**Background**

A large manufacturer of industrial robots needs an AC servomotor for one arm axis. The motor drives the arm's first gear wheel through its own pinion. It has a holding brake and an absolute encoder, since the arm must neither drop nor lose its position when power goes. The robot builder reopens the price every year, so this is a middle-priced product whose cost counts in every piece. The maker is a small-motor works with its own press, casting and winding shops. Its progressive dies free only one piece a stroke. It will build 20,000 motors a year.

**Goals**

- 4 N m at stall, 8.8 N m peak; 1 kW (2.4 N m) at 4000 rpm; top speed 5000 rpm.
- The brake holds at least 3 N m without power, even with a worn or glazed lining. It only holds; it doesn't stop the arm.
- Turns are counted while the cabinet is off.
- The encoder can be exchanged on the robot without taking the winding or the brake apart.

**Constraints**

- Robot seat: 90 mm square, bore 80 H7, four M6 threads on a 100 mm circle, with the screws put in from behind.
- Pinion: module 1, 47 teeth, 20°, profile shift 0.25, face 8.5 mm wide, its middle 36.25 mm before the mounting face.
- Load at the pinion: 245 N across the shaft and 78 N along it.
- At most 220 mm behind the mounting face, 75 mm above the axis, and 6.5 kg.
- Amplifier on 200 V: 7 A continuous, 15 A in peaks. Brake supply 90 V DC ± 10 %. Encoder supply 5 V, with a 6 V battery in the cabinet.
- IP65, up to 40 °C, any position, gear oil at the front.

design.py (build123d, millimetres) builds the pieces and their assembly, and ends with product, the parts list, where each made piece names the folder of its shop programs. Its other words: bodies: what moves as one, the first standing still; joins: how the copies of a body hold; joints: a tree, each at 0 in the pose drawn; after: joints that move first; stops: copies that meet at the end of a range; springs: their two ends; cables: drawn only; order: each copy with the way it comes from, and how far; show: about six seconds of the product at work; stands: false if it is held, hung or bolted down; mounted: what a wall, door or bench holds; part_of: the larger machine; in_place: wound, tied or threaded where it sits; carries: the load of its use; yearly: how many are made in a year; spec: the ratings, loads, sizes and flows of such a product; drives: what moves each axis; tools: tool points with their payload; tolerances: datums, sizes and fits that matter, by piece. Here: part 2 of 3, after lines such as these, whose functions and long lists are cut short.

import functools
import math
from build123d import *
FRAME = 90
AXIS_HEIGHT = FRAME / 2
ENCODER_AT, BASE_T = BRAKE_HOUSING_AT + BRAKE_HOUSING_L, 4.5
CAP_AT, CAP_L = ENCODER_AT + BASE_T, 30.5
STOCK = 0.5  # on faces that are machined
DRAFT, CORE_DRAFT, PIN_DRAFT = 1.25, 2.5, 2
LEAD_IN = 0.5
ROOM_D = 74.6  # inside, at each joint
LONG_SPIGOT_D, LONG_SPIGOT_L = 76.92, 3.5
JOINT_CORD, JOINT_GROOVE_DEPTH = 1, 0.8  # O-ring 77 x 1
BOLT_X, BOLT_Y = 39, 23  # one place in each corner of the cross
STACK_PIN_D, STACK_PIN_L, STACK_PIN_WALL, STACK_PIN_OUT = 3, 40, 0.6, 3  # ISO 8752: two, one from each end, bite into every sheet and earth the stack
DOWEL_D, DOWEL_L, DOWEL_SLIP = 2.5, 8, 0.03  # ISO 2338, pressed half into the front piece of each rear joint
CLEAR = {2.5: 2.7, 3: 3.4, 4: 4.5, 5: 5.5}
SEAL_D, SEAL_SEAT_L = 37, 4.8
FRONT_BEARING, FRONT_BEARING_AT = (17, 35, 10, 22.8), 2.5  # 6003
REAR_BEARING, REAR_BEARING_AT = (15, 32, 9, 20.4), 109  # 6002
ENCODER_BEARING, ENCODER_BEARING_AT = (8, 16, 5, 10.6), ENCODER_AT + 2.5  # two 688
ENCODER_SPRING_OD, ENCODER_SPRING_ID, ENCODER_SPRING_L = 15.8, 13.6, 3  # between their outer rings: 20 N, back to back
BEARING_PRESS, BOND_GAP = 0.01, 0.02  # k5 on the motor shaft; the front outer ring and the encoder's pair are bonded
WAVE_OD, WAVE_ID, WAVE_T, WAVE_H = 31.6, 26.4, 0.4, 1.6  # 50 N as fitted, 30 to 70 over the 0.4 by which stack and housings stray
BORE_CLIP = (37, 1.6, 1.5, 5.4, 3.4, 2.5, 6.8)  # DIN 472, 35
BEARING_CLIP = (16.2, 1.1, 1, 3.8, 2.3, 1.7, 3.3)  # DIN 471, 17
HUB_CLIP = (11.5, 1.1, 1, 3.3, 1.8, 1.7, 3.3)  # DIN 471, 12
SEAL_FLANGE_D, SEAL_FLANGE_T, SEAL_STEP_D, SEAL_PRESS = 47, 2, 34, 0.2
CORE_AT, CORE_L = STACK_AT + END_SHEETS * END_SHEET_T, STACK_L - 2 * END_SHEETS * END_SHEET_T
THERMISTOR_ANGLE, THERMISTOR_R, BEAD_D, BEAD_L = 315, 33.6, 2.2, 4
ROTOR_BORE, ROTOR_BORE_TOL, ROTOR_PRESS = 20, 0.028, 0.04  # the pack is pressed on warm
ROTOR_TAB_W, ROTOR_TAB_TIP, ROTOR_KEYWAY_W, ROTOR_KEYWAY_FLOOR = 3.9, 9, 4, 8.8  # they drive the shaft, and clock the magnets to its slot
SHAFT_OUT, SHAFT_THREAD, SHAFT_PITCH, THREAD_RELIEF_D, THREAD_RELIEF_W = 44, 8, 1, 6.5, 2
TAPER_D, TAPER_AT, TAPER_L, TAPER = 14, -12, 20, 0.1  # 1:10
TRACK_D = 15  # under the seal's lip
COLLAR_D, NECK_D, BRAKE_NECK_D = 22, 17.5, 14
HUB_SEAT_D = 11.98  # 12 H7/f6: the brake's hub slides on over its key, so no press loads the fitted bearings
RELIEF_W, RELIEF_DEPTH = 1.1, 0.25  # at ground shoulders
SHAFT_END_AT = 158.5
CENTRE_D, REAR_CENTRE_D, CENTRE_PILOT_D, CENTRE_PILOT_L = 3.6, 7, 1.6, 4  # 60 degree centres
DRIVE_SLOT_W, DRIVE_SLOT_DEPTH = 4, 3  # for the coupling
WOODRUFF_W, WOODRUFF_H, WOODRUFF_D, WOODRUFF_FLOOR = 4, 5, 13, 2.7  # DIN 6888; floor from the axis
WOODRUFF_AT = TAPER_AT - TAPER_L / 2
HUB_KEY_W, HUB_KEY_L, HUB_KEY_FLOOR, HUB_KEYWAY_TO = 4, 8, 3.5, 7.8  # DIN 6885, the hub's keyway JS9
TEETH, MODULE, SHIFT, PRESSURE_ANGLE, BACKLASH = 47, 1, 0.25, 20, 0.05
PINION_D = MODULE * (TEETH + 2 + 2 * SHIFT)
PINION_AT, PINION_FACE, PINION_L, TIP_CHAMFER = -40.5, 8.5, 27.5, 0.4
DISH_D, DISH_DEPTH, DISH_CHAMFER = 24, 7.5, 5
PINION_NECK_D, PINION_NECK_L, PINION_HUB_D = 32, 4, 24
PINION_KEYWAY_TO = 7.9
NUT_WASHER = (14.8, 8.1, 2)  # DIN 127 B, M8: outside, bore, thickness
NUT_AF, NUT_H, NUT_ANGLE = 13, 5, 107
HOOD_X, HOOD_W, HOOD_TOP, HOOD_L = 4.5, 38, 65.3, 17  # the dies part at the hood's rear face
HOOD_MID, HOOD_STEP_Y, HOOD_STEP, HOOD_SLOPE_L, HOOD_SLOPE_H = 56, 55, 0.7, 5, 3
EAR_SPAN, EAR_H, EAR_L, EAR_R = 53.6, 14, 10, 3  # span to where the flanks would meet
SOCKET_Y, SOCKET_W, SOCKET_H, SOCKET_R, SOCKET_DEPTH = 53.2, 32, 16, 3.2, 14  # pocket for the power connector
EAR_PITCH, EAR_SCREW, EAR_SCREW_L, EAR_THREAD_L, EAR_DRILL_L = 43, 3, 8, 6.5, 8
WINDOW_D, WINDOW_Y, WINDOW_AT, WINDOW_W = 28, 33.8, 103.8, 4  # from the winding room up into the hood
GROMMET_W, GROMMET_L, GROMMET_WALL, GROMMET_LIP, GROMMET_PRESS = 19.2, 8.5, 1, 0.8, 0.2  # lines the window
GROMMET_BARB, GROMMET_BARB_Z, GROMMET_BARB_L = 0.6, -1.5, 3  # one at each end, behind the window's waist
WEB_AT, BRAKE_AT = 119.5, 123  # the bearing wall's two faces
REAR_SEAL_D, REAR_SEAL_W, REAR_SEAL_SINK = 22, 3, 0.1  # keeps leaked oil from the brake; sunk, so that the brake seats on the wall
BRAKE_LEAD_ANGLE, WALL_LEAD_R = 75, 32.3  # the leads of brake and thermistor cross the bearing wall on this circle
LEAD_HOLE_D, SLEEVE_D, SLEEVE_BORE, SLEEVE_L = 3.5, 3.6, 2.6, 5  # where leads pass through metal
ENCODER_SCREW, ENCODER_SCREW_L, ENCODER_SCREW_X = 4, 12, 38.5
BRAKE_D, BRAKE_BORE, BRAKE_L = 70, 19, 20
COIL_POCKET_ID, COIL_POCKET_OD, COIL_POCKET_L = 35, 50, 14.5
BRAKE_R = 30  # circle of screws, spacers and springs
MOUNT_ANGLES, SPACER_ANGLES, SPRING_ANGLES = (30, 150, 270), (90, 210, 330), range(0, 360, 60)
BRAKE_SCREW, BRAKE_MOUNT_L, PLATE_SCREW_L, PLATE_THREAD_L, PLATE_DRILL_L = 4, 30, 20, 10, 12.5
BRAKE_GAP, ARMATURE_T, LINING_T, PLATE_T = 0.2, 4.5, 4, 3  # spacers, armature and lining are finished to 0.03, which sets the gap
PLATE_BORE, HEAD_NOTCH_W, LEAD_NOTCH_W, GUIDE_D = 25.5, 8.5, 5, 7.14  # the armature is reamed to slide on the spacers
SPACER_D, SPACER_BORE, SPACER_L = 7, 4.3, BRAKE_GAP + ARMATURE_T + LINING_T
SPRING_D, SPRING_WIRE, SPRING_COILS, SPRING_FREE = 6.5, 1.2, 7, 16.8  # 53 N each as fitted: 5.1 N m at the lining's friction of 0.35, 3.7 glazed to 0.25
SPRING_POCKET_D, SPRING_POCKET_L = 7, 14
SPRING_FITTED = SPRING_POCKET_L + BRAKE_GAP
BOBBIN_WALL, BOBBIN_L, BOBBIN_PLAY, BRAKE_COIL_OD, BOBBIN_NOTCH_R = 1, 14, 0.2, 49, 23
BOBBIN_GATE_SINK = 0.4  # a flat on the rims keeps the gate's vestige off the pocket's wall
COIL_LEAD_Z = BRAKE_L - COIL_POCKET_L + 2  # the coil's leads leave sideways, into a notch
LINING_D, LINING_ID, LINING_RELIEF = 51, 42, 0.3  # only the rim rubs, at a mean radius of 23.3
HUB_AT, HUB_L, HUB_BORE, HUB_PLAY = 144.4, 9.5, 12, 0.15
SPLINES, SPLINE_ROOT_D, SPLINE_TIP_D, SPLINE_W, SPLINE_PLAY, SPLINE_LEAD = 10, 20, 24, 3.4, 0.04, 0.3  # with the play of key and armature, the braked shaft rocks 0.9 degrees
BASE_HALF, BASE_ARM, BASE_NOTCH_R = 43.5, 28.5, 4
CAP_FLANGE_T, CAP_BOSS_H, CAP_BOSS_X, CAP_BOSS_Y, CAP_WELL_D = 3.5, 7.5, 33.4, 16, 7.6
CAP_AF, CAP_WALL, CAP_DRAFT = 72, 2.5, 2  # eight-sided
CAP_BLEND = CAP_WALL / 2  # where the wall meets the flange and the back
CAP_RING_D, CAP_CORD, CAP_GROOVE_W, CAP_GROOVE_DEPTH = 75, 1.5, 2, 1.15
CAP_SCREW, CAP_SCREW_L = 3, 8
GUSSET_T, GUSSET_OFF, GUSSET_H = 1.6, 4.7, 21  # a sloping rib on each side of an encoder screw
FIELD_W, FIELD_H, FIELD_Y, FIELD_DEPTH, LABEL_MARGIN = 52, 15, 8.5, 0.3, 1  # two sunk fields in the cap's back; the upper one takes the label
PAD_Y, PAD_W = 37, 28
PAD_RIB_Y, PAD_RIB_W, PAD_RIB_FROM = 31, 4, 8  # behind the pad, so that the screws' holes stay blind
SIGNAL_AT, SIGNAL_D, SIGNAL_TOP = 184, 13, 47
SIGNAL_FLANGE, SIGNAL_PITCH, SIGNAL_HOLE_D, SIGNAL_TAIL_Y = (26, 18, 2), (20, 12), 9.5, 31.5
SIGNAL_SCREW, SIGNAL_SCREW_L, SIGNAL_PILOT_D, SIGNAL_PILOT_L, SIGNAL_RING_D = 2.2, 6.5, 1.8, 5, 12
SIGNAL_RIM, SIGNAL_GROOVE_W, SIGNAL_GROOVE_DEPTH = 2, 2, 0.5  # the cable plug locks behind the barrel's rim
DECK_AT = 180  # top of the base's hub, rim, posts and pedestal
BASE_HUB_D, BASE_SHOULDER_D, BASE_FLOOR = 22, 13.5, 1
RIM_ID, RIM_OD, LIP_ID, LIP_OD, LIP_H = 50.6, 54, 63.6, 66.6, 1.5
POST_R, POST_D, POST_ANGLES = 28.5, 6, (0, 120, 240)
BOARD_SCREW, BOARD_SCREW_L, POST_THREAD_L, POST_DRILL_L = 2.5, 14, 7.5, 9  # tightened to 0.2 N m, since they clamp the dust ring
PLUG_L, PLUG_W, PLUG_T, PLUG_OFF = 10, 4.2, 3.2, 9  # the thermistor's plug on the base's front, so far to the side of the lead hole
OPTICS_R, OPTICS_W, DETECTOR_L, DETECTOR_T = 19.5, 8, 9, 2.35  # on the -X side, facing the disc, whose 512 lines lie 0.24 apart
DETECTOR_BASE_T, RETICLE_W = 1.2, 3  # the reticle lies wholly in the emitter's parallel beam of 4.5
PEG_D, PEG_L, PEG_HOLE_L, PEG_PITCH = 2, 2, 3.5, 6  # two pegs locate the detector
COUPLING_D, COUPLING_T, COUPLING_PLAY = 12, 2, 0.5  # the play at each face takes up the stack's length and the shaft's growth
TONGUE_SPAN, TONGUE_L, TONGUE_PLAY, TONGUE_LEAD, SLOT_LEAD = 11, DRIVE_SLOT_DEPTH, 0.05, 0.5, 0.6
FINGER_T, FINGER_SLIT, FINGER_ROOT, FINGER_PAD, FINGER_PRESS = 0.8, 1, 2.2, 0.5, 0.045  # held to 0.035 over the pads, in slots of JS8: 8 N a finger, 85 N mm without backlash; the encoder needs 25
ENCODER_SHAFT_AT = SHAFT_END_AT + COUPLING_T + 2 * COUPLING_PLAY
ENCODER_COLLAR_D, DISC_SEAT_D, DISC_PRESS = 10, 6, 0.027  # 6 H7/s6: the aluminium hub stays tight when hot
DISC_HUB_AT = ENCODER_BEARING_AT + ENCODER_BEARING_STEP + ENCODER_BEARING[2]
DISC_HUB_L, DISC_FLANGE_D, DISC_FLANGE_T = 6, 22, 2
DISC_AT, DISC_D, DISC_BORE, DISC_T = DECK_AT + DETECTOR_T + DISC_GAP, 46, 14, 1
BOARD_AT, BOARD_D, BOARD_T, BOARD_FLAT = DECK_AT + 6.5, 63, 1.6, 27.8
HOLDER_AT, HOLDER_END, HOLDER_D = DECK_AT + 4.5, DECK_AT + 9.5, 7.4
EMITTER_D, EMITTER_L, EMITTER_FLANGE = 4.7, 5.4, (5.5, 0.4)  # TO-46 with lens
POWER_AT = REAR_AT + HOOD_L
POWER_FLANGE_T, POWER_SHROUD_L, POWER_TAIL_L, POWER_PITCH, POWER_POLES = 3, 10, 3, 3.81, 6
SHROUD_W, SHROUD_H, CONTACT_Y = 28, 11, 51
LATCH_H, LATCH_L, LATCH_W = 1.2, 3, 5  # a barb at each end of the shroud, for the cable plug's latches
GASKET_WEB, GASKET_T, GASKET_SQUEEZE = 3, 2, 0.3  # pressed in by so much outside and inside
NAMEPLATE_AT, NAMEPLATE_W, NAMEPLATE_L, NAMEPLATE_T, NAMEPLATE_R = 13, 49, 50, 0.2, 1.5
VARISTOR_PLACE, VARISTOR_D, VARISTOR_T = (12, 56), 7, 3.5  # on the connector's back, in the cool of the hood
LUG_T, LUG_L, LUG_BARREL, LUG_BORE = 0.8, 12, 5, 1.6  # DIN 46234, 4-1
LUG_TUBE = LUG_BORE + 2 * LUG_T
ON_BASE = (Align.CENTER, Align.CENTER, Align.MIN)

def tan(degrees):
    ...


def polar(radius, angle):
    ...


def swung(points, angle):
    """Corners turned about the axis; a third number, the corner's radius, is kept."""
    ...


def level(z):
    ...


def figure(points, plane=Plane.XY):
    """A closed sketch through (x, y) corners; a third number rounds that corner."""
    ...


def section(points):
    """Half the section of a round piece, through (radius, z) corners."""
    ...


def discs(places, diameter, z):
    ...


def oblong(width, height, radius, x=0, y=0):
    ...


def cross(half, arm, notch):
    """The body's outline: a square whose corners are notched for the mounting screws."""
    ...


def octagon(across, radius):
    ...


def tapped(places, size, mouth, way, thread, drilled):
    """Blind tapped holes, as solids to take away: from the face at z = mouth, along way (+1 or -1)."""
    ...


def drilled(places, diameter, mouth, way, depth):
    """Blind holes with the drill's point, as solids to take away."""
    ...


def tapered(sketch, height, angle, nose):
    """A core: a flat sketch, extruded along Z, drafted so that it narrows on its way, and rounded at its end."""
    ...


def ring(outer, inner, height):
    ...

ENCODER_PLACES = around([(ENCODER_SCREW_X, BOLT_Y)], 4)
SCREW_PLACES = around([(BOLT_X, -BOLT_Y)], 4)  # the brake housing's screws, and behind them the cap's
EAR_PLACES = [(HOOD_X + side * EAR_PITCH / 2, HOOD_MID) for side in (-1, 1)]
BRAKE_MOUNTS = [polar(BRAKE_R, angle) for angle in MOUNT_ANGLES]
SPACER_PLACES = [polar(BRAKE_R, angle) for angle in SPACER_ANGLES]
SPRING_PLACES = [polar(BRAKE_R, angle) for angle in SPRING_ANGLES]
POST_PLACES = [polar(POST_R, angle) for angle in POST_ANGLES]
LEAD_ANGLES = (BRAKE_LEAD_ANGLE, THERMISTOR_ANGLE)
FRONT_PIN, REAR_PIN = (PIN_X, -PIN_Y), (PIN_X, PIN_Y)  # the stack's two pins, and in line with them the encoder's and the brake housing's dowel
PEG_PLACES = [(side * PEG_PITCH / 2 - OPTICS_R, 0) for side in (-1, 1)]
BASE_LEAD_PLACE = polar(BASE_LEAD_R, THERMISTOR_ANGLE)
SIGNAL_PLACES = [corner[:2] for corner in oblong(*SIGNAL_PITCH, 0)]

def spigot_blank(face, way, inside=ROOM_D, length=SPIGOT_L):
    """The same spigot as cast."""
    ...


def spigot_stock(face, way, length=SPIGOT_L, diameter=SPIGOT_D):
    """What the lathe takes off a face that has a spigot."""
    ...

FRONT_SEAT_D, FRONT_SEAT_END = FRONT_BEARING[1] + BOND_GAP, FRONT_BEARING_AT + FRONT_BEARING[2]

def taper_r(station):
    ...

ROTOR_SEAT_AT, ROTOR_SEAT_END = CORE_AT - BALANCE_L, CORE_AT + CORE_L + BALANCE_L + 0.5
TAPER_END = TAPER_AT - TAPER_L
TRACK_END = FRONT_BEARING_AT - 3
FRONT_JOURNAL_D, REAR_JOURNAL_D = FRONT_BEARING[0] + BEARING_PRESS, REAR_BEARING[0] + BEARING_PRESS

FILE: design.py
ROTOR_SEAT_D, REAR_JOURNAL_END = ROTOR_BORE + ROTOR_PRESS, REAR_BEARING_AT + REAR_BEARING[2]
SHAFT_FRONT = [  # from the threaded tip to the collar
    (SHAFT_THREAD / 2 - 0.6, -SHAFT_OUT), (SHAFT_THREAD / 2, 0.6 - SHAFT_OUT), (SHAFT_THREAD / 2, TAPER_END),
    (taper_r(TAPER_END) - 0.3, TAPER_END), (taper_r(TAPER_END + 0.3), TAPER_END + 0.3), (TAPER_D / 2, TAPER_AT),
    (TRACK_D / 2, TAPER_AT + 1.5), (TRACK_D / 2, TRACK_END - 1), (FRONT_JOURNAL_D / 2, TRACK_END + 0.5), (FRONT_JOURNAL_D / 2, FRONT_SEAT_END),
    (COLLAR_D / 2 - 0.3, FRONT_SEAT_END), (COLLAR_D / 2, FRONT_SEAT_END + 0.3)]
SHAFT_REAR = [  # from the slotted end to the collar
    (HUB_SEAT_D / 2 - LEAD_IN, SHAFT_END_AT), (HUB_SEAT_D / 2, SHAFT_END_AT - LEAD_IN), (HUB_SEAT_D / 2, HUB_AT),
    (BRAKE_NECK_D / 2, HUB_AT), (BRAKE_NECK_D / 2, REAR_JOURNAL_END + 1.5), (REAR_JOURNAL_D / 2, REAR_JOURNAL_END), (REAR_JOURNAL_D / 2, REAR_BEARING_AT),
    (NECK_D / 2, REAR_BEARING_AT), (NECK_D / 2, ROTOR_SEAT_END + 3), (ROTOR_SEAT_D / 2, ROTOR_SEAT_END), (ROTOR_SEAT_D / 2, ROTOR_SEAT_AT), (COLLAR_D / 2, ROTOR_SEAT_AT)]
# Grooves: floor diameter, front wall, width
FRONT_GROOVES = [(THREAD_RELIEF_D, TAPER_END - THREAD_RELIEF_W, THREAD_RELIEF_W), (BEARING_CLIP[0], FRONT_BEARING_AT - BEARING_CLIP[1], BEARING_CLIP[1]),
                 (FRONT_BEARING[0] - 2 * RELIEF_DEPTH, FRONT_SEAT_END - RELIEF_W, RELIEF_W)]
HUB_CLIP_AT = HUB_AT + HUB_L + HUB_PLAY
REAR_GROOVES = [(HUB_CLIP[0], HUB_CLIP_AT, HUB_CLIP[1]), (HUB_BORE - 2 * RELIEF_DEPTH, HUB_AT, RELIEF_W),
                (REAR_BEARING[0] - 2 * RELIEF_DEPTH, REAR_BEARING_AT, RELIEF_W), (ROTOR_BORE - 2 * RELIEF_DEPTH, ROTOR_SEAT_AT, RELIEF_W)]
HUB_KEY_AT = HUB_AT + (RELIEF_W + HUB_L) / 2
ROTOR_KEYWAY_AT, ROTOR_KEYWAY_END = CORE_AT - 0.5, ROTOR_SEAT_END + 4  # centres of its ends; it runs out over the neck


def make_shaft():
    """z = 0 at the mounting face; the keyways lie on +X."""
    with BuildPart() as shaft:
        revolve(section([(0, CENTRE_D / 2 / tan(30) - SHAFT_OUT), (CENTRE_D / 2, -SHAFT_OUT), *SHAFT_FRONT, *reversed(SHAFT_REAR),
                         (REAR_CENTRE_D / 2, SHAFT_END_AT), (0, SHAFT_END_AT - REAR_CENTRE_D / 2 / tan(30))]), axis=Axis.Z)
        add(drilled([(0, 0)], CENTRE_PILOT_D, -SHAFT_OUT, 1, CENTRE_PILOT_L), mode=Mode.SUBTRACT)
        for floor, front, width in FRONT_GROOVES + REAR_GROOVES:
            with Locations((0, 0, front)):
                add(ring(COLLAR_D + 2, floor, width), mode=Mode.SUBTRACT)
        with BuildSketch(Plane.XZ):
            with Locations((WOODRUFF_FLOOR + WOODRUFF_D / 2, WOODRUFF_AT)):
                Circle(WOODRUFF_D / 2)
        extrude(amount=WOODRUFF_W / 2, both=True, mode=Mode.SUBTRACT)
        with BuildSketch(Plane.YZ.offset(HUB_KEY_FLOOR)):
            with Locations((0, HUB_KEY_AT)):
                SlotOverall(HUB_KEY_L, HUB_KEY_W, rotation=90)
        extrude(amount=HUB_KEY_W, mode=Mode.SUBTRACT)
        with BuildSketch(Plane.YZ.offset(ROTOR_KEYWAY_FLOOR)):
            SlotCenterPoint((0, (ROTOR_KEYWAY_AT + ROTOR_KEYWAY_END) / 2), (0, ROTOR_KEYWAY_END), ROTOR_KEYWAY_W)
        extrude(amount=ROTOR_KEYWAY_W, mode=Mode.SUBTRACT)
        with Locations((0, 0, SHAFT_END_AT - DRIVE_SLOT_DEPTH)):
            Box(DRIVE_SLOT_W, COLLAR_D, DRIVE_SLOT_DEPTH, align=ON_BASE, mode=Mode.SUBTRACT)
    return shaft.part


PINION_FRONT = [  # the dish, from its mouth inward
    (DISH_D / 2 + DISH_CHAMFER, 0), (DISH_D / 2, DISH_CHAMFER), (DISH_D / 2, DISH_DEPTH, 0.4), (taper_r(PINION_AT + DISH_DEPTH), DISH_DEPTH)]
PINION_BACK = [  # from the hub's end out to the teeth
    (PINION_HUB_D / 2 - LEAD_IN, PINION_L), (PINION_HUB_D / 2, PINION_L - LEAD_IN), (PINION_HUB_D / 2, PINION_FACE + PINION_NECK_L + (PINION_NECK_D - PINION_HUB_D) / 2, 2),
    (PINION_NECK_D / 2, PINION_FACE + PINION_NECK_L), (PINION_NECK_D / 2, PINION_FACE, 1), (PINION_D / 2 - TIP_CHAMFER, PINION_FACE), (PINION_D / 2, PINION_FACE - TIP_CHAMFER)]
PINION_MOUTH = [(taper_r(PINION_AT + PINION_L) + 0.3, PINION_L), (taper_r(PINION_AT + PINION_L - 0.3), PINION_L - 0.3)]


def tooth_gap():
    """The gap on +X, between two involute flanks."""
    pitch = MODULE * TEETH / 2
    base, root = polar(pitch, PRESSURE_ANGLE)[0], pitch + MODULE * (SHIFT - 1.25)
    involute = lambda r: math.degrees(math.sqrt((r / base) ** 2 - 1) - math.acos(base / r))
    half = math.degrees((MODULE * (math.pi / 2 - 2 * SHIFT * tan(PRESSURE_ANGLE)) + BACKLASH) / 2 / pitch) - involute(pitch)
    radii = [root, pitch + MODULE * SHIFT, PINION_D / 2 + 0.1]
    upper, lower = ([polar(r, side * (half + involute(r))) for r in radii] for side in (1, -1))
    with BuildSketch() as gap:
        with BuildLine():
            ThreePointArc(*upper)
            Line(upper[-1], lower[-1])
            ThreePointArc(*lower)
            Line(lower[0], upper[0])
        make_face()
        fillet(gap.vertices().group_by(Axis.X)[0], 0.3 * MODULE)
    return gap.sketch


def make_pinion():
    """z = 0 at its dished face; the keyway lies on +X."""
    with BuildPart() as pinion:
        revolve(section([*PINION_FRONT, *reversed(PINION_MOUTH), *PINION_BACK, (PINION_D / 2, TIP_CHAMFER), (PINION_D / 2 - TIP_CHAMFER, 0)]), axis=Axis.Z)
        with Locations((PINION_KEYWAY_TO / 2, 0, DISH_DEPTH)):
            Box(PINION_KEYWAY_TO, WOODRUFF_W, PINION_L, align=ON_BASE, mode=Mode.SUBTRACT)
        with BuildSketch():
            with PolarLocations(0, TEETH):
                add(tooth_gap())
        extrude(amount=PINION_FACE, mode=Mode.SUBTRACT)
    return pinion.part


# ================================================================ brake
def notch(angle, centre, width):
    """A round-ended slot from radius centre out through the brake's rim: its two ends and its width."""
    return polar(centre, angle), polar(BRAKE_D / 2 + width, angle), width


LEAD_NOTCHES = [notch(angle, WALL_LEAD_R, LEAD_NOTCH_W) for angle in LEAD_ANGLES]
PLATE_NOTCHES = [notch(angle, BRAKE_R, HEAD_NOTCH_W) for angle in MOUNT_ANGLES]
COIL_LEAD_PLANE = Plane(origin=(*polar(COIL_POCKET_OD / 2, BRAKE_LEAD_ANGLE), COIL_LEAD_Z), z_dir=(*polar(1, BRAKE_LEAD_ANGLE), 0))


def brake_outline(bore, notches):
    with BuildSketch() as flat:
        Circle(BRAKE_D / 2)
        Circle(bore / 2, mode=Mode.SUBTRACT)
        for start, end, width in notches:
            SlotCenterPoint((Vector(start) + Vector(end)) / 2, end, width, mode=Mode.SUBTRACT)
    return flat.sketch


@functools.cache
def brake_body_compact(top=BRAKE_L):
    with BuildPart() as compact:
        extrude(brake_outline(BRAKE_BORE, LEAD_NOTCHES), amount=top)
        floor = BRAKE_L - COIL_POCKET_L
        revolve(section([(COIL_POCKET_ID / 2, top), (COIL_POCKET_ID / 2, floor + 0.25), (COIL_POCKET_ID / 2 + 0.25, floor), (COIL_POCKET_OD / 2 - 0.25, floor), (COIL_POCKET_OD / 2, floor + 0.25), (COIL_POCKET_OD / 2, top)]), axis=Axis.Z, mode=Mode.SUBTRACT)
        extrude(discs(BRAKE_MOUNTS, CLEAR[BRAKE_SCREW], 0), amount=top, mode=Mode.SUBTRACT)
    return compact.part


def make_brake_body():
    with BuildPart() as body:
        add(brake_body_compact())
        extrude(discs(SPRING_PLACES, SPRING_POCKET_D, BRAKE_L), amount=-SPRING_POCKET_L, mode=Mode.SUBTRACT)
        with BuildSketch(COIL_LEAD_PLANE.offset(-1)):
            Circle(LEAD_HOLE_D / 2)
        extrude(amount=WALL_LEAD_R - COIL_POCKET_OD / 2 + 1, mode=Mode.SUBTRACT)
        add(tapped(SPACER_PLACES, BRAKE_SCREW, BRAKE_L, -1, PLATE_THREAD_L, PLATE_DRILL_L), mode=Mode.SUBTRACT)
    return body.part


BOBBIN_ID, BOBBIN_OD = COIL_POCKET_ID + BOBBIN_PLAY, COIL_POCKET_OD - 2 * BOBBIN_PLAY


def make_bobbin():
    """Both rims have a flat on +X: in one the leads leave by a notch, on the other lies the gate."""
    inner, barrel, outer = BOBBIN_ID / 2, BOBBIN_ID / 2 + BOBBIN_WALL + 0.15, BOBBIN_OD / 2
    with BuildPart() as bobbin:
        revolve(section([(inner + 0.3, 0), (outer, 0), (outer, BOBBIN_WALL - 0.15), (barrel, BOBBIN_WALL, 0.4), (barrel, BOBBIN_L - BOBBIN_WALL, 0.4), (outer, BOBBIN_L - BOBBIN_WALL + 0.15),
                         (outer, BOBBIN_L), (inner + 0.15, BOBBIN_L), (inner, 0.3)]), axis=Axis.Z)
        with BuildSketch():
            SlotCenterPoint((outer, 0), (BOBBIN_NOTCH_R, 0), LEAD_HOLE_D)
        extrude(amount=BOBBIN_WALL, mode=Mode.SUBTRACT)
        split(bisect_by=Plane.YZ.offset(outer - BOBBIN_GATE_SINK), keep=Keep.BOTTOM)
    return bobbin.part


def make_brake_coil():
    """2150 turns of 0.15 wire: 285 ohm, 28 W at 90 V. Hot and at 81 V, it pulls about 540 N across the gap, against the springs' 316."""
    inner, outer, length = BOBBIN_ID / 2 + BOBBIN_WALL + 0.15, BRAKE_COIL_OD / 2, BOBBIN_L - 2 * BOBBIN_WALL
    with BuildPart() as coil:
        revolve(section([(inner, 0, 0.4), (outer, 0), (outer, length), (inner, length, 0.4)]), axis=Axis.Z)
    return coil.part


def make_armature():
    with BuildPart() as armature:
        extrude(brake_outline(PLATE_BORE, PLATE_NOTCHES), amount=ARMATURE_T)
        extrude(discs(SPACER_PLACES, GUIDE_D, 0), amount=ARMATURE_T, mode=Mode.SUBTRACT)
    return armature.part


def make_fixed_plate():
    with BuildPart() as plate:
        extrude(brake_outline(PLATE_BORE, PLATE_NOTCHES), amount=PLATE_T)
        extrude(discs(SPACER_PLACES, CLEAR[BRAKE_SCREW], 0), amount=PLATE_T, mode=Mode.SUBTRACT)
    return plate.part


def make_brake_spacer():
    return ring(SPACER_D, SPACER_BORE, SPACER_L)


def make_brake_spring():
    return ring(SPRING_D, SPRING_D - 2 * SPRING_WIRE, SPRING_FITTED)


def spline_outline(play):
    with BuildSketch() as flat:
        Circle(SPLINE_ROOT_D / 2 + play)
        with PolarLocations(SPLINE_TIP_D / 2 - 2 + play, SPLINES):
            Rectangle(4, SPLINE_W + 2 * play)
        fillet(flat.vertices(), 0.5)
    return flat.sketch


def hub_compact():
    """Its teeth have a lead-in at the rear, for the disc, and its bore one at the front, for the shaft."""
    with BuildPart() as hub:
        extrude(spline_outline(0), amount=HUB_L)
        chamfer(hub.edges().group_by(Axis.Z)[-1], SPLINE_LEAD)
        revolve(section([(0, 0), (HUB_BORE / 2 + LEAD_IN, 0), (HUB_BORE / 2, LEAD_IN), (HUB_BORE / 2, HUB_L), (0, HUB_L)]), axis=Axis.Z, mode=Mode.SUBTRACT)
    return hub.part


def make_brake_hub():
    with BuildPart() as hub:
        add(hub_compact())
        Box(HUB_KEYWAY_TO, HUB_KEY_W, HUB_L, align=(Align.MIN, Align.CENTER, Align.MIN), mode=Mode.SUBTRACT)
    return hub.part


def make_friction_disc(top=LINING_T):
    outer, inner, low, high = LINING_D / 2, LINING_ID / 2, LINING_RELIEF, LINING_T - LINING_RELIEF
    with BuildPart() as disc:
        revolve(section([(0, low), (inner - low, low), (inner, 0), (outer - 0.07, 0), (outer, LINING_T / 2), (outer - 0.07, top), (inner + top - LINING_T, top), (inner - low, high), (0, high)]), axis=Axis.Z)
        extrude(spline_outline(SPLINE_PLAY), amount=top, mode=Mode.SUBTRACT)
        chamfer([e for e in disc.edges() if e.bounding_box().size.Z < 1e-3 and math.hypot(*tuple(e @ 0.5)[:2]) < SPLINE_TIP_D / 2 + 1], SPLINE_LEAD)
    return disc.part


# ================================================================ encoder
DECK_Z, BASE_SEAT_END = DECK_AT - ENCODER_AT, DISC_HUB_AT - ENCODER_AT
BASE_SEAT_D, ENCODER_JOURNAL_D = ENCODER_BEARING[1] + BOND_GAP, ENCODER_BEARING[0] - BOND_GAP
BASE_BORE = [(BASE_SEAT_D / 2 + 0.4, BASE_FLOOR), (BASE_SEAT_D / 2, BASE_FLOOR + 0.8), (BASE_SEAT_D / 2, BASE_SEAT_END, 0.2), (BASE_SHOULDER_D / 2 - 0.5, BASE_SEAT_END)]


@functools.cache
def encoder_base_casting():
    top, mouth, seat = DECK_Z + STOCK, -LONG_SPIGOT_L - STOCK, ENCODER_BEARING[1] / 2
    lean = (top - BASE_T) * tan(CORE_DRAFT)
    with BuildPart() as casting:
        extrude(figure(cross(BASE_HALF, BASE_ARM, BASE_NOTCH_R), level(BASE_T)), amount=-BASE_T - STOCK, taper=2.5)
        revolve(spigot_blank(0, -1, ROOM_D - 2, LONG_SPIGOT_L), axis=Axis.Z)
        revolve(section([(0, mouth), (ROOM_D / 2, mouth), (ROOM_D / 2 - 0.4, BASE_FLOOR, 0.8), (0, BASE_FLOOR)]), axis=Axis.Z, mode=Mode.SUBTRACT)
        # hub, rim, and the lip that centres the cap
        revolve(section([(0, BASE_T - 1), (0, top), (BASE_HUB_D / 2, top), (BASE_HUB_D / 2 + lean, BASE_T, 1), (RIM_ID / 2 - lean, BASE_T, 1), (RIM_ID / 2, top),
                         (RIM_OD / 2, top), (RIM_OD / 2 + lean, BASE_T, 0.5), (LIP_ID / 2 - 0.1, BASE_T, 0.5), (LIP_ID / 2, BASE_T + LIP_H),
                         (LIP_OD / 2 - 0.2, BASE_T + LIP_H), (LIP_OD / 2, BASE_T), (LIP_OD / 2, BASE_T - 1)]), axis=Axis.Z)
        extrude(discs(POST_PLACES, POST_D + 2 * lean + 0.6, BASE_T), amount=top - BASE_T, taper=CORE_DRAFT + 1.5)
        # the detector's pedestal, from the hub to the rim
        extrude(figure(oblong((RIM_ID - BASE_HUB_D) / 2 + 3, OPTICS_W - 2, 1, -(RIM_ID + BASE_HUB_D) / 4), level(BASE_T)), amount=top - BASE_T, taper=CORE_DRAFT)
        revolve(section([(0, BASE_FLOOR), (seat - 0.25, BASE_FLOOR), (seat - 0.85, BASE_SEAT_END - STOCK), (BASE_SHOULDER_D / 2, BASE_SEAT_END - STOCK), (BASE_SHOULDER_D / 2 + 0.15, top), (0, top)]), axis=Axis.Z, mode=Mode.SUBTRACT)
    return casting.part


def make_encoder_base():
    with BuildPart() as base:
        add(encoder_base_casting())
        split(bisect_by=level(DECK_Z), keep=Keep.BOTTOM)
        revolve(spigot_stock(0, -1, LONG_SPIGOT_L, LONG_SPIGOT_D), axis=Axis.Z, mode=Mode.SUBTRACT)
        revolve(section([(0, BASE_FLOOR), *BASE_BORE, (0, BASE_SEAT_END)]), axis=Axis.Z, mode=Mode.SUBTRACT)
        extrude(discs(ENCODER_PLACES, CLEAR[ENCODER_SCREW], 0), amount=BASE_T, mode=Mode.SUBTRACT)
        extrude(discs(SCREW_PLACES, CAP_SCREW, 0), amount=BASE_T, mode=Mode.SUBTRACT)
        extrude(discs([BASE_LEAD_PLACE], LEAD_HOLE_D, 0), amount=BASE_T + 1, mode=Mode.SUBTRACT)
        extrude(discs([FRONT_PIN], DOWEL_D + DOWEL_SLIP, 0), amount=BASE_T, mode=Mode.SUBTRACT)
        add(drilled(PEG_PLACES, PEG_D + BOND_GAP, DECK_Z, -1, PEG_HOLE_L), mode=Mode.SUBTRACT)
        add(tapped(POST_PLACES, BOARD_SCREW, DECK_Z, -1, POST_THREAD_L, POST_DRILL_L), mode=Mode.SUBTRACT)
    return base.part


SIGNAL_Z = SIGNAL_AT - CAP_AT
PAD_PLANE = Plane(origin=(0, PAD_Y, SIGNAL_Z), x_dir=(1, 0, 0), z_dir=(0, 1, 0))

def cap_room():
    with BuildPart() as room:
        extrude(figure(octagon(CAP_AF - 2 * CAP_WALL, 4)), amount=CAP_L - CAP_WALL, taper=CAP_DRAFT)
        fillet(room.edges().group_by(Axis.Z)[-1], CAP_BLEND)
        for x in (-SIGNAL_PITCH[0] / 2, SIGNAL_PITCH[0] / 2):
            add(tapered(figure(oblong(PAD_RIB_W + 0.5, 2 * (PAD_Y - PAD_RIB_Y + 0.25), 1.6, x, PAD_Y), level(CAP_L)), PAD_RIB_FROM - CAP_L, 0.75, 0.5), mode=Mode.SUBTRACT)
    return room.part


def signal_holes():
    """One through the wall for the signal connector's tail, inside its O-ring, and four blind ones for its screws."""
    with BuildPart() as holes:
        with BuildSketch(PAD_PLANE):
            Circle(SIGNAL_HOLE_D / 2)
        extrude(amount=-2 * CAP_WALL, taper=0.6)
        with BuildSketch(PAD_PLANE):
            with Locations(*SIGNAL_PLACES):
                Circle(SIGNAL_PILOT_D / 2 + 0.02)
        extrude(amount=-SIGNAL_PILOT_L, taper=0.6)
    return holes.part


def gusset(side):
    """A sloping rib beside the encoder screw in the +X arm; it runs into the cap's wall."""
    screw, wall, angle = math.hypot(ENCODER_SCREW_X, BOLT_Y), CAP_AF / 2 - 2, math.degrees(math.atan2(BOLT_Y, ENCODER_SCREW_X))
    levels = ((CAP_FLANGE_T, screw + 0.2, GUSSET_T + 0.1), (CAP_BOSS_H, screw, GUSSET_T), (GUSSET_H, wall + 1.2, GUSSET_T - 0.5))
    with BuildPart() as rib:
        loft([figure(swung([(x, side * GUSSET_OFF + way * t / 2) for x, way in ((wall, -1), (tip, -1), (tip, 1), (wall, 1))], angle), level(z)) for z, tip, t in levels], ruled=True)
    return rib.part


def cap_dome():
    """The cap's eight-sided body, blended into the flange that it stands on."""
    with BuildPart() as dome:
        extrude(figure(octagon(CAP_AF + 4 * CAP_BLEND, 4 + CAP_WALL)), amount=CAP_FLANGE_T)
        extrude(figure(octagon(CAP_AF, 4 + CAP_WALL)), amount=CAP_L, taper=CAP_DRAFT)
        fillet(dome.faces().filter_by(Plane.XY).sort_by(Axis.Z)[1].inner_wires().edges(), CAP_BLEND)
        fillet(dome.edges().group_by(Axis.Z)[-1], CAP_WALL)
    return dome.part


def make_encoder_cap():
    with BuildPart() as cap:
        extrude(figure(oblong(FRAME, FRAME, 1)), amount=CAP_FLANGE_T)
        for quarter in range(4):  # bosses round the encoder's screws
            boss = [(CAP_BOSS_X, CAP_BOSS_Y), (FRAME / 2, CAP_BOSS_Y), (FRAME / 2, FRAME / 3), (CAP_BOSS_X, FRAME / 3)]
            extrude(figure(swung(boss, 90 * quarter), level(CAP_FLANGE_T)), amount=CAP_BOSS_H - CAP_FLANGE_T, taper=1)
        extrude(figure(cross(BASE_HALF, BASE_ARM, BASE_NOTCH_R)), amount=CAP_BOSS_H, taper=1, mode=Mode.INTERSECT)
        add(cap_dome())
        pad = [(-PAD_W / 2 - 0.5, CAP_FLANGE_T), (PAD_W / 2 + 0.5, CAP_FLANGE_T), (PAD_W / 2, CAP_L - 1.5, 1.5), (-PAD_W / 2, CAP_L - 1.5, 1.5)]
        extrude(figure(pad, Plane.XZ.offset(-PAD_Y)), amount=CAP_WALL + 1)
        with PolarLocations(0, 4):
            add([gusset(-1), gusset(1)])
        for y in (-FIELD_Y, FIELD_Y):
            extrude(figure(oblong(FIELD_W, FIELD_H, 2, 0, y), level(CAP_L)), amount=-FIELD_DEPTH, mode=Mode.SUBTRACT)
        add(cap_room(), mode=Mode.SUBTRACT)
        add(signal_holes(), mode=Mode.SUBTRACT)
        middle = (CAP_RING_D + CAP_CORD) / 2
        revolve(section([(middle - CAP_GROOVE_W / 2 - 0.05, 0), (middle + CAP_GROOVE_W / 2 + 0.05, 0), (middle + CAP_GROOVE_W / 2, CAP_GROOVE_DEPTH), (middle - CAP_GROOVE_W / 2, CAP_GROOVE_DEPTH)]), axis=Axis.Z, mode=Mode.SUBTRACT)
        extrude(discs(ENCODER_PLACES, CAP_WELL_D, CAP_BOSS_H), amount=-CAP_BOSS_H, taper=0.75, mode=Mode.SUBTRACT)
        extrude(discs(SCREW_PLACES, CLEAR[CAP_SCREW], 0), amount=CAP_FLANGE_T, mode=Mode.SUBTRACT)
    return cap.part


LABEL_OUTLINE = oblong(FIELD_W - 2 * LABEL_MARGIN, FIELD_H - 2 * LABEL_MARGIN, NAMEPLATE_R)


def make_encoder_label():
    with BuildPart() as label:
        extrude(figure(LABEL_OUTLINE), amount=NAMEPLATE_T)
    return label.part


FLANK = DRIVE_SLOT_W / 2
SLIT_Y = FLANK - TONGUE_PLAY - FINGER_T - FINGER_SLIT


def coupling_tongue():
    """Along X, on z = 0. A springy finger at each end presses the solid flank, at -Y, against the slot's wall."""
    end, back, pad, finger = TONGUE_SPAN / 2, FLANK - TONGUE_PLAY, FLANK + FINGER_PRESS, SLIT_Y + FINGER_SLIT
    half = [(end, -FLANK), (end, SLIT_Y), (FINGER_ROOT, SLIT_Y, 0.4), (FINGER_ROOT, finger, 0.4), (end, finger), (end, pad), (end - FINGER_PAD, pad), (end - FINGER_PAD - 0.5, back)]
    lead = [(-FLANK, 0), (pad, 0), (pad, TONGUE_L - TONGUE_LEAD), (pad - TONGUE_LEAD, TONGUE_L), (TONGUE_LEAD - FLANK, TONGUE_L), (-FLANK, TONGUE_L - TONGUE_LEAD)]
    with BuildPart() as tongue:
        extrude(figure([*half, *[(-x, *rest) for x, *rest in reversed(half)]]), amount=TONGUE_L)
        extrude(figure(lead, Plane.YZ), amount=end, both=True, mode=Mode.INTERSECT)
    return tongue.part


def make_coupling():
    """An Oldham disc: one tongue lies in the motor shaft's slot, the other, across it, in the encoder shaft's. The disc is cut away under their fingers."""
    tongue, far = coupling_tongue(), COUPLING_D
    with BuildPart() as coupling:
        with BuildSketch():
            Circle(COUPLING_D / 2)
            with Locations((FINGER_ROOT, SLIT_Y), (-FINGER_ROOT - far, SLIT_Y), (SLIT_Y, FINGER_ROOT), (SLIT_Y, -FINGER_ROOT - far)):
                Rectangle(far, far, align=Align.MIN, mode=Mode.SUBTRACT)
        extrude(amount=COUPLING_T)
        add([Pos(0, 0, COUPLING_T) * tongue, Rot(0, 0, 90) * Rot(180, 0, 0) * tongue])
    return coupling.part


ENCODER_SHAFT_L = DISC_HUB_AT + DISC_HUB_L - ENCODER_SHAFT_AT
ENCODER_COLLAR_Z, ENCODER_JOURNAL_END = ENCODER_BEARING_AT - ENCODER_SHAFT_AT, DISC_HUB_AT - ENCODER_SHAFT_AT - 0.4
ENCODER_SHAFT_EDGE = [  # from the disc's end to the slotted head
    ((DISC_SEAT_D + DISC_PRESS) / 2 - 0.3, ENCODER_SHAFT_L), ((DISC_SEAT_D + DISC_PRESS) / 2, ENCODER_SHAFT_L - 0.6), ((DISC_SEAT_D + DISC_PRESS) / 2, ENCODER_JOURNAL_END, 0.2),
    (ENCODER_JOURNAL_D / 2 - 0.3, ENCODER_JOURNAL_END), (ENCODER_JOURNAL_D / 2, ENCODER_JOURNAL_END - 0.5), (ENCODER_JOURNAL_D / 2, ENCODER_COLLAR_Z, 0.2),
    (ENCODER_COLLAR_D / 2, ENCODER_COLLAR_Z), (COUPLING_D / 2, ENCODER_COLLAR_Z - 0.8), (COUPLING_D / 2, 0)]


def make_encoder_shaft():
    with BuildPart() as shaft:
        revolve(section([(0, ENCODER_SHAFT_L), *ENCODER_SHAFT_EDGE, (0, 0)]), axis=Axis.Z)
        slot = [(FLANK + SLOT_LEAD, 0), (FLANK, SLOT_LEAD), (FLANK, DRIVE_SLOT_DEPTH)]
        extrude(figure([*slot, *[(-y, z) for y, z in reversed(slot)]], Plane.YZ), amount=COUPLING_D, both=True, mode=Mode.SUBTRACT)
    return shaft.part


DISC_Z = DISC_AT - DISC_HUB_AT
DISC_HUB_BACK = [(DISC_BORE / 2 - 0.35, DISC_HUB_L), (DISC_BORE / 2 - 0.05, DISC_HUB_L - 0.3), (DISC_BORE / 2 - 0.05, DISC_Z, 0.2), (DISC_FLANGE_D / 2, DISC_Z), (DISC_FLANGE_D / 2, DISC_Z - DISC_FLANGE_T)]
DISC_HUB_NOSE = [(ENCODER_COLLAR_D / 2, 0), (ENCODER_COLLAR_D / 2, DISC_Z - DISC_FLANGE_T, 0.2), (DISC_FLANGE_D / 2, DISC_Z - DISC_FLANGE_T)]


def make_disc_hub():
    with BuildPart() as hub:
        revolve(section([(DISC_SEAT_D / 2, DISC_HUB_L), *DISC_HUB_BACK, *reversed(DISC_HUB_NOSE[:-1]), (DISC_SEAT_D / 2 + 0.3, 0), (DISC_SEAT_D / 2, 0.3)]), axis=Axis.Z)
    return hub.part


def make_code_disc():
    return ring(DISC_D, DISC_BORE, DISC_T)


DUST_RING_H = BOARD_AT - DECK_AT
RIBBON_NOTCH = (3, 1.2)  # width and height, where the detector's ribbon leaves


def make_dust_ring():
    """Stands on the base's rim, carries the board, and holds the emitter over the code disc."""
    arm, top = HOLDER_AT - DECK_AT, HOLDER_END - DECK_AT
    with BuildPart() as dust_ring:
        revolve(section([(RIM_ID / 2, 0), (RIM_OD / 2, 0), (RIM_OD / 2 - 0.1, DUST_RING_H), (RIM_ID / 2 - 0.1, DUST_RING_H)]), axis=Axis.Z)
        extrude(discs(POST_PLACES, POST_D, 0), amount=DUST_RING_H, taper=0.8)
        extrude(discs(POST_PLACES, CLEAR[BOARD_SCREW] + 0.2, 0), amount=DUST_RING_H, taper=0.6, mode=Mode.SUBTRACT)
        extrude(figure([(-RIM_OD / 2 + 1, -HOLDER_D / 2), (-OPTICS_R, -HOLDER_D / 2), (-OPTICS_R, HOLDER_D / 2), (-RIM_OD / 2 + 1, HOLDER_D / 2)], level(arm)), amount=DUST_RING_H - arm)
        extrude(discs([(-OPTICS_R, 0)], HOLDER_D, arm), amount=top - arm, taper=1)
        extrude(discs([(-OPTICS_R, 0)], EMITTER_D + 0.2, top), amount=arm - top, taper=0.6, mode=Mode.SUBTRACT)
        with Locations((-RIM_OD / 2, 0, 0)):
            Box(5, *RIBBON_NOTCH, align=ON_BASE, mode=Mode.SUBTRACT)
    return dust_ring.part


def board_outline():
    """Round, with a flat for each lead that comes over the edge and a bay for the emitter's holder."""
    with BuildSketch() as flat:
        Circle(BOARD_D / 2)
        for angle in (90, 180, THERMISTOR_ANGLE):
            with Locations(Rot(0, 0, angle) * Pos(BOARD_FLAT + 5, 0)):
                Rectangle(10, BOARD_D, mode=Mode.SUBTRACT)
        SlotCenterPoint((-BOARD_D / 2, 0), (-OPTICS_R, 0), HOLDER_D + 0.4, mode=Mode.SUBTRACT)
    return flat.sketch


def make_encoder_board():
    with BuildPart() as board:
        extrude(board_outline(), amount=BOARD_T)
        extrude(discs(POST_PLACES, CLEAR[BOARD_SCREW], 0), amount=BOARD_T, mode=Mode.SUBTRACT)
    return board.part


def socket_outline(inset):
    return oblong(SOCKET_W - 2 * inset, SOCKET_H - 2 * inset, SOCKET_R - inset)


GASKET_OUTLINE, GASKET_OPENING = socket_outline(-GASKET_SQUEEZE), socket_outline(GASKET_WEB - GASKET_SQUEEZE)


def make_connector_gasket():
    """Sits on the power connector's tail, and seals in the mouth of the hood."""
    with BuildPart() as gasket:
        extrude(figure(GASKET_OUTLINE), amount=GASKET_T)
        extrude(figure(GASKET_OPENING), amount=GASKET_T, mode=Mode.SUBTRACT)
    return gasket.part


def make_lead_grommet():
    width, height, radius = GROMMET_W + GROMMET_PRESS, WINDOW_W + GROMMET_PRESS, GROMMET_WALL
    with BuildPart() as grommet:
        extrude(figure(oblong(width + 2 * GROMMET_LIP, height + 2 * GROMMET_LIP, radius)), amount=GROMMET_WALL)
        extrude(figure(oblong(width, height, radius)), amount=-GROMMET_L, taper=0.6)
        barb = [(width / 2 - 0.1, GROMMET_BARB_Z), (width / 2 + GROMMET_BARB, GROMMET_BARB_Z - GROMMET_BARB), (width / 2 - 0.1, GROMMET_BARB_Z - GROMMET_BARB_L)]
        extrude(figure([*barb, *[(-x, z) for x, z in reversed(barb)]], Plane.XZ), amount=height / 2 - radius - 0.1, both=True)
        extrude(figure(oblong(width - 2 * GROMMET_WALL, height - 2 * GROMMET_WALL, 0.6), level(GROMMET_WALL)), amount=-GROMMET_L - GROMMET_WALL, taper=0.6, mode=Mode.SUBTRACT)
    return grommet.part


# ================================================================ bought parts
def make_pin(diameter, length):
    with BuildPart() as pin:
        Cylinder(diameter / 2, length, align=ON_BASE)
        chamfer(pin.edges().filter_by(GeomType.CIRCLE), 0.3)
    return pin.part


def make_stack_pin():
    """A slotted spring pin, as driven home."""
    with BuildPart() as pin:
        add(make_pin(STACK_PIN_D, STACK_PIN_L))
        Cylinder(STACK_PIN_D / 2 - STACK_PIN_WALL, STACK_PIN_L, align=ON_BASE, mode=Mode.SUBTRACT)
        Box(STACK_PIN_D, 0.3, STACK_PIN_L, align=(Align.MIN, Align.CENTER, Align.MIN), mode=Mode.SUBTRACT)
    return pin.part


def make_encoder_spring():
    return ring(ENCODER_SPRING_OD, ENCODER_SPRING_ID, ENCODER_SPRING_L)


def make_cap_screw(size, length):
    """ISO 4762."""
    head, key = {3: (5.5, 2.5), 4: (7, 3), 5: (8.5, 4)}[size]
    edge = size / 10
    with BuildPart() as screw:
        revolve(section([(0, -length), (size / 2 - edge, -length), (size / 2, edge - length), (size / 2, 0), (head / 2, 0), (head / 2, size - edge), (head / 2 - edge, size), (0, size)]), axis=Axis.Z)
        with BuildSketch(level(size)):
            RegularPolygon(key / 2, 6, major_radius=False)
        extrude(amount=-0.55 * size, mode=Mode.SUBTRACT)
    return screw.part


def make_pan_screw(size, length):
    """ISO 7045, and the tapping screw with the same head."""
    head, height = {2.2: (4.2, 1.8), 2.5: (5, 2.1), 4: (8, 3.1)}[size]
    with BuildPart() as screw:
        revolve(section([(0, -length), (0.38 * size, -length), (size / 2, 0.12 * size - length), (size / 2, 0), (head / 2, 0), (head / 2, height, 0.55 * height), (0, height)]), axis=Axis.Z)
        with BuildSketch(level(height)):
            Rectangle(head / 2, head / 9)
            Rectangle(head / 9, head / 2)
        extrude(amount=-height / 2, mode=Mode.SUBTRACT)
    return screw.part


def ball_track(bearing, play=0):
    """The ring that a bearing's balls sweep."""
    bore, outside, width, _ = bearing
    return Pos(0, 0, width / 2) * Solid.make_torus((bore + outside) / 4, 0.14 * (outside - bore) + play)


def make_inner_ring(bearing):
    bore, _, width, over = bearing
    with BuildPart() as race:
        revolve(section([(bore / 2 + 0.3, 0), (over / 2, 0), (over / 2, width), (bore / 2 + 0.3, width), (bore / 2, width - 0.3), (bore / 2, 0.3)]), axis=Axis.Z)
        add(ball_track(bearing, 0.03), mode=Mode.SUBTRACT)
    return race.part


def make_outer_ring(bearing):
    """With its balls and shields, which lie a little below the ring's faces."""
    _, outside, width, over = bearing
    inner, outer = over / 2 + 0.2, outside / 2
    face = [(inner, 0.3), (0.85 * outer, 0.3), (0.85 * outer, 0), (outer - 0.3, 0), (outer, 0.3)]
    with BuildPart() as race:
        revolve(section([*face, *[(r, width - z) for r, z in reversed(face)]]), axis=Axis.Z)
        add(ball_track(bearing))
    return race.part


def make_shaft_circlip(clip):
    groove, _, thickness, lug, back, hole, gap = clip
    inner, across = groove / 2, gap / 2 + hole
    with BuildPart() as circlip:
        with BuildSketch():
            with Locations((0, 0.2 * back)):
                Circle(inner + 0.8 * back)
            with Locations((-across, -0.6 * inner), (across, -0.6 * inner)):
                Rectangle(2 * hole, inner + lug, align=(Align.CENTER, Align.MAX))
            Circle(inner + lug, mode=Mode.INTERSECT)
            Circle(inner, mode=Mode.SUBTRACT)
            Rectangle(gap, inner + 2 * lug, align=(Align.CENTER, Align.MAX), mode=Mode.SUBTRACT)
            down = math.sqrt((inner + lug - hole) ** 2 - across**2)
            with Locations((-across, -down), (across, -down)):
                Circle(hole / 2, mode=Mode.SUBTRACT)
        extrude(amount=thickness)
    return circlip.part


def make_bore_circlip():
    groove, _, thickness, lug, back, hole, gap = BORE_CLIP
    outer = groove / 2
    reach, across = outer - lug + hole, gap / 2 + hole
    with BuildPart() as circlip:
        with BuildSketch():
            Circle(outer)
            with Locations((0, -0.2 * back)):
                Circle(outer - 0.8 * back, mode=Mode.SUBTRACT)
            eyes = [(side * across, -math.sqrt(reach**2 - across**2)) for side in (-1, 1)]
            with Locations(*eyes):
                Circle(hole)
                Circle(hole / 2, mode=Mode.SUBTRACT)
            Rectangle(gap + 0.4, 2 * outer, align=(Align.CENTER, Align.MAX), mode=Mode.SUBTRACT)
        extrude(amount=thickness)
    return circlip.part


def make_wave_washer():
    wave = (WAVE_H - WAVE_T) / 2
    rims = [Edge.make_spline([(*polar(d / 2, a), wave + polar(wave, 3 * a)[0]) for a in range(0, 360, 10)], periodic=True) for d in (WAVE_ID, WAVE_OD)]
    with BuildPart() as washer:
        extrude(Face.make_surface_from_curves(*rims), amount=WAVE_T, dir=(0, 0, 1))
    return washer.part


def make_o_ring(bore, cord):
    with BuildPart() as o_ring:
        Torus((bore + cord) / 2, cord / 2)
    return o_ring.part


def make_oil_seal():
    """z = 0 where its flange lies on the boss. The dust lip looks inward, the sprung lip toward the gear's oil."""
    lip, step, seat, front, depth = TRACK_D / 2, SEAL_STEP_D / 2, (SEAL_D + SEAL_PRESS) / 2, -SEAL_FLANGE_T, SEAL_SEAT_L - 0.3
    with BuildPart() as seal:
        revolve(section([(seat, 0), (SEAL_FLANGE_D / 2, 0), (SEAL_FLANGE_D / 2, front, 0.3), (step, front), (step - 0.3, front + 0.4), (lip + 5.5, front + 0.4),
                         (lip + 5, 2.5), (lip + 2.6, 2.5), (lip + 2.6, front + 0.8), (lip + 0.8, front + 0.8), (lip, 0), (lip, 0.4), (lip + 1, 2.5), (lip, depth - 0.4),
                         (lip, depth), (seat - 0.5, depth), (seat, depth - 1)]), axis=Axis.Z)
    return seal.part


def make_rear_seal():
    """z = 0 at its front, to which the lip looks. It runs on the shaft's neck behind the rear bearing."""
    lip, seat, back = BRAKE_NECK_D / 2, (REAR_SEAL_D + SEAL_PRESS) / 2, REAR_SEAL_W
    with BuildPart() as seal:
        revolve(section([(seat - 0.3, 0), (seat, 0.3), (seat, back), (lip + 1, back), (lip, 1), (lip, 0.6), (lip + 0.8, 0.4),
                         (lip + 2, back - 1), (seat - 1, back - 1), (seat - 1, 0)]), axis=Axis.Z)
    return seal.part


def make_woodruff_key():
    """Its round side lies on x = 0."""
    with BuildPart() as key:
        with BuildSketch(Plane.XZ):
            Circle(WOODRUFF_D / 2, align=(Align.MIN, Align.CENTER))
            Rectangle(WOODRUFF_H, WOODRUFF_D, align=(Align.MIN, Align.CENTER), mode=Mode.INTERSECT)
        extrude(amount=WOODRUFF_W / 2, both=True)
    return key.part


def make_hub_key():
    with BuildPart() as key:
        with BuildSketch(Plane.YZ):
            SlotOverall(HUB_KEY_L, HUB_KEY_W, rotation=90)
        extrude(amount=HUB_KEY_W)
        chamfer(key.edges().group_by(Axis.X)[0] + key.edges().group_by(Axis.X)[-1], 0.2)
    return key.part


def make_spring_washer(size):
    outside, _, thickness = size
    with BuildPart() as washer:
        add(ring(*size))
        with Locations(Location((outside / 2, 0, thickness / 2), (30, 0, 0))):  # the slanting split
            Box(outside / 2, thickness / 4, 4 * thickness, mode=Mode.SUBTRACT)
    return washer.part


def make_shaft_nut():
    with BuildPart() as nut:
        with BuildSketch():
            RegularPolygon(NUT_AF / 2, 6, major_radius=False)
        extrude(amount=NUT_H)
        bore, flat = SHAFT_THREAD / 2, NUT_AF / 2
        revolve(section([(bore + 0.3, 0), (flat, 0), (flat + 1.2, 0.7), (flat + 1.2, NUT_H - 0.7), (flat, NUT_H), (bore + 0.3, NUT_H), (bore, NUT_H - 0.3), (bore, 0.3)]), axis=Axis.Z, mode=Mode.INTERSECT)
    return nut.part


POWER_PINS = [(k - (POWER_POLES - 1) / 2) * POWER_PITCH for k in range(POWER_POLES)]  # U, V, W, earth, brake, brake


def make_power_connector():
    """z = 0 on the hood's rear face."""
    ear_y = HOOD_MID - SOCKET_Y
    side = [(HOOD_W / 2 - 1, -SOCKET_H / 2, 2), (EAR_SPAN / 2 - 0.3, ear_y, EAR_R), (HOOD_W / 2 - 1, SOCKET_H / 2 + 2.5, 2)]
    with BuildPart() as connector:
        extrude(figure([*side, *[(-x, y, r) for x, y, r in reversed(side)]]), amount=POWER_FLANGE_T)
        extrude(figure(socket_outline(GASKET_WEB - 2 * GASKET_SQUEEZE)), amount=-POWER_TAIL_L)
        chamfer(connector.edges().group_by(Axis.Z)[0], LEAD_IN)
        extrude(figure(oblong(SHROUD_W, SHROUD_H, 2), level(POWER_FLANGE_T)), amount=POWER_SHROUD_L)
        extrude(figure(oblong(SHROUD_W - 2.4, SHROUD_H - 2.4, 0.8), level(POWER_FLANGE_T)), amount=POWER_SHROUD_L, mode=Mode.SUBTRACT)
        with Locations((POWER_PITCH, SHROUD_H / 2 - 1.6, POWER_FLANGE_T)):
            Box(1.5, 1.6, POWER_SHROUD_L, align=ON_BASE)  # key
        with Locations(*[(x, CONTACT_Y - SOCKET_Y, POWER_FLANGE_T) for x in POWER_PINS]):
            Box(0.8, 2.4, POWER_SHROUD_L - 3, align=ON_BASE)
        catch = POWER_FLANGE_T + POWER_SHROUD_L / 2
        for side in (-1, 1):
            barb = [(side * SHROUD_W / 2, catch), (side * (SHROUD_W / 2 + LATCH_H), catch), (side * SHROUD_W / 2, catch + LATCH_L)]
            extrude(figure(barb, Plane.XZ), amount=LATCH_W / 2, both=True)
        extrude(discs([(x - HOOD_X, ear_y) for x, _ in EAR_PLACES], CLEAR[EAR_SCREW], 0), amount=POWER_FLANGE_T, mode=Mode.SUBTRACT)
    return connector.part


def make_signal_connector():
    """z = 0 on the cap's pad."""
    width, length, thickness = SIGNAL_FLANGE
    top = SIGNAL_TOP - PAD_Y
    with BuildPart() as connector:
        extrude(figure(oblong(width, length, 2.5)), amount=thickness)
        extrude(discs([(0, 0)], SIGNAL_D, thickness), amount=top - thickness)
        chamfer(connector.edges().group_by(Axis.Z)[-1], 0.4)
        with Locations((0, 0, top - SIGNAL_RIM - SIGNAL_GROOVE_W)):
            add(ring(SIGNAL_D + 1, SIGNAL_D - 2 * SIGNAL_GROOVE_DEPTH, SIGNAL_GROOVE_W), mode=Mode.SUBTRACT)
        extrude(discs([(0, 0)], SIGNAL_D - 2.4, top), amount=thickness + 1 - top, mode=Mode.SUBTRACT)
        pins = [(x * 2, y * 2.1) for y, row in ((1, (-1, 0, 1)), (0, (-1.5, -0.5, 0.5, 1.5)), (-1, (-1, 0, 1))) for x in row]
        extrude(discs(pins, 0.8, thickness + 1), amount=5)
        with Locations((0, SIGNAL_D / 2 - 1.4, thickness)):
            Box(1.4, 1.4, top - thickness - 0.5, align=ON_BASE)  # key
        extrude(discs([(0, 0)], SIGNAL_HOLE_D - 0.4, 0), amount=SIGNAL_TAIL_Y - PAD_Y)
        add(ring(SIGNAL_RING_D + 2.6, SIGNAL_RING_D - 0.1, JOINT_GROOVE_DEPTH), mode=Mode.SUBTRACT)
        extrude(discs(SIGNAL_PLACES, SIGNAL_SCREW + 0.2, 0), amount=thickness, mode=Mode.SUBTRACT)
    return connector.part


def make_board_socket(poles):
    """A side-entry socket of 1 mm pitch with its plug in; the wires leave along +X."""
    with BuildPart() as socket:
        Box(6, poles + 2.8, 3.4, align=ON_BASE)
        with Locations((3.6, 0, 0.4)):
            Box(1.2, poles + 1, 2.6, align=ON_BASE)
    return socket.part


def make_inline_plug(width, length, height):
    """An in-line socket with its plug in; the wires leave along Y, both ways."""
    with BuildPart() as plug:
        Box(width - 0.8, length, height, align=ON_BASE)
        with Locations((0, 1, 0)):
            Box(width, length - 2, height, align=ON_BASE)
    return plug.part


def make_detector():
    with BuildPart() as detector:
        Box(DETECTOR_L, OPTICS_W, DETECTOR_BASE_T, align=ON_BASE)
        Box(RETICLE_W, RETICLE_W, DETECTOR_T, align=ON_BASE)
        extrude(discs([(x + OPTICS_R, y) for x, y in PEG_PLACES], PEG_D, 0), amount=-PEG_L)
        chamfer(detector.edges().group_by(Axis.Z)[0], 0.3)
    return detector.part


def make_emitter():
    """An infrared point source behind a collimating lens, its flange on z = 0."""
    r, rim, thickness = EMITTER_D / 2, EMITTER_FLANGE[0] / 2, EMITTER_FLANGE[1]
    with BuildPart() as diode:
        revolve(section([(0, 0), (rim, 0), (rim, thickness), (r, thickness), (r, EMITTER_L, 1.5), (0, EMITTER_L)]), axis=Axis.Z)
        with Locations((-1.25, 0, -4), (1.25, 0, -4)):
            Box(0.5, 0.5, 4, align=ON_BASE)
    return diode.part


def make_varistor():
    with BuildPart() as varistor:
        Cylinder(VARISTOR_D / 2, VARISTOR_T, align=ON_BASE)
        fillet(varistor.edges().filter_by(GeomType.CIRCLE), 0.8)
    return varistor.part


def make_lead_sleeve():
    return ring(SLEEVE_D, SLEEVE_BORE, SLEEVE_L)


def make_earth_lug():
    """The wire leaves along +X."""
    with BuildPart() as lug:
        with BuildSketch():
            Circle(4)
            Rectangle(LUG_L - LUG_BARREL + 1, LUG_TUBE - 0.2, align=(Align.MIN, Align.CENTER))
            Circle(2.15, mode=Mode.SUBTRACT)
        extrude(amount=LUG_T)
        with BuildSketch(Plane.YZ.offset(LUG_L - LUG_BARREL)):
            with Locations((0, LUG_TUBE / 2 + 0.05)):
                Circle(LUG_TUBE / 2)
                Circle(LUG_BORE / 2, mode=Mode.SUBTRACT)
        extrude(amount=LUG_BARREL)
    return lug.part


# ================================================================ assembly
MOTOR = Location(Plane(origin=(0, 0, AXIS_HEIGHT), x_dir=(-1, 0, 0), z_dir=(0, 1, 0)))
FORWARD = Rot(0, 180, 0)  # for a piece whose Z looks to the front
CORE_END = CORE_AT + CORE_L
WINDOW_MID, CONTACT_AT, GROMMET_Y = WINDOW_AT + WINDOW_W / 2, POWER_AT - POWER_TAIL_L, 45.45
BOBBIN_AT = BRAKE_AT + BRAKE_L - COIL_POCKET_L
BOARD_TOP = BOARD_AT + BOARD_T
NUT_SEAT_AT, PLUG_AT = PINION_AT + DISH_DEPTH - NUT_WASHER[2], ENCODER_AT + BASE_FLOOR - PLUG_T


def at(station, place=(0, 0), angle=0):
    return MOTOR * Pos(*place, station) * Rot(0, 0, angle)
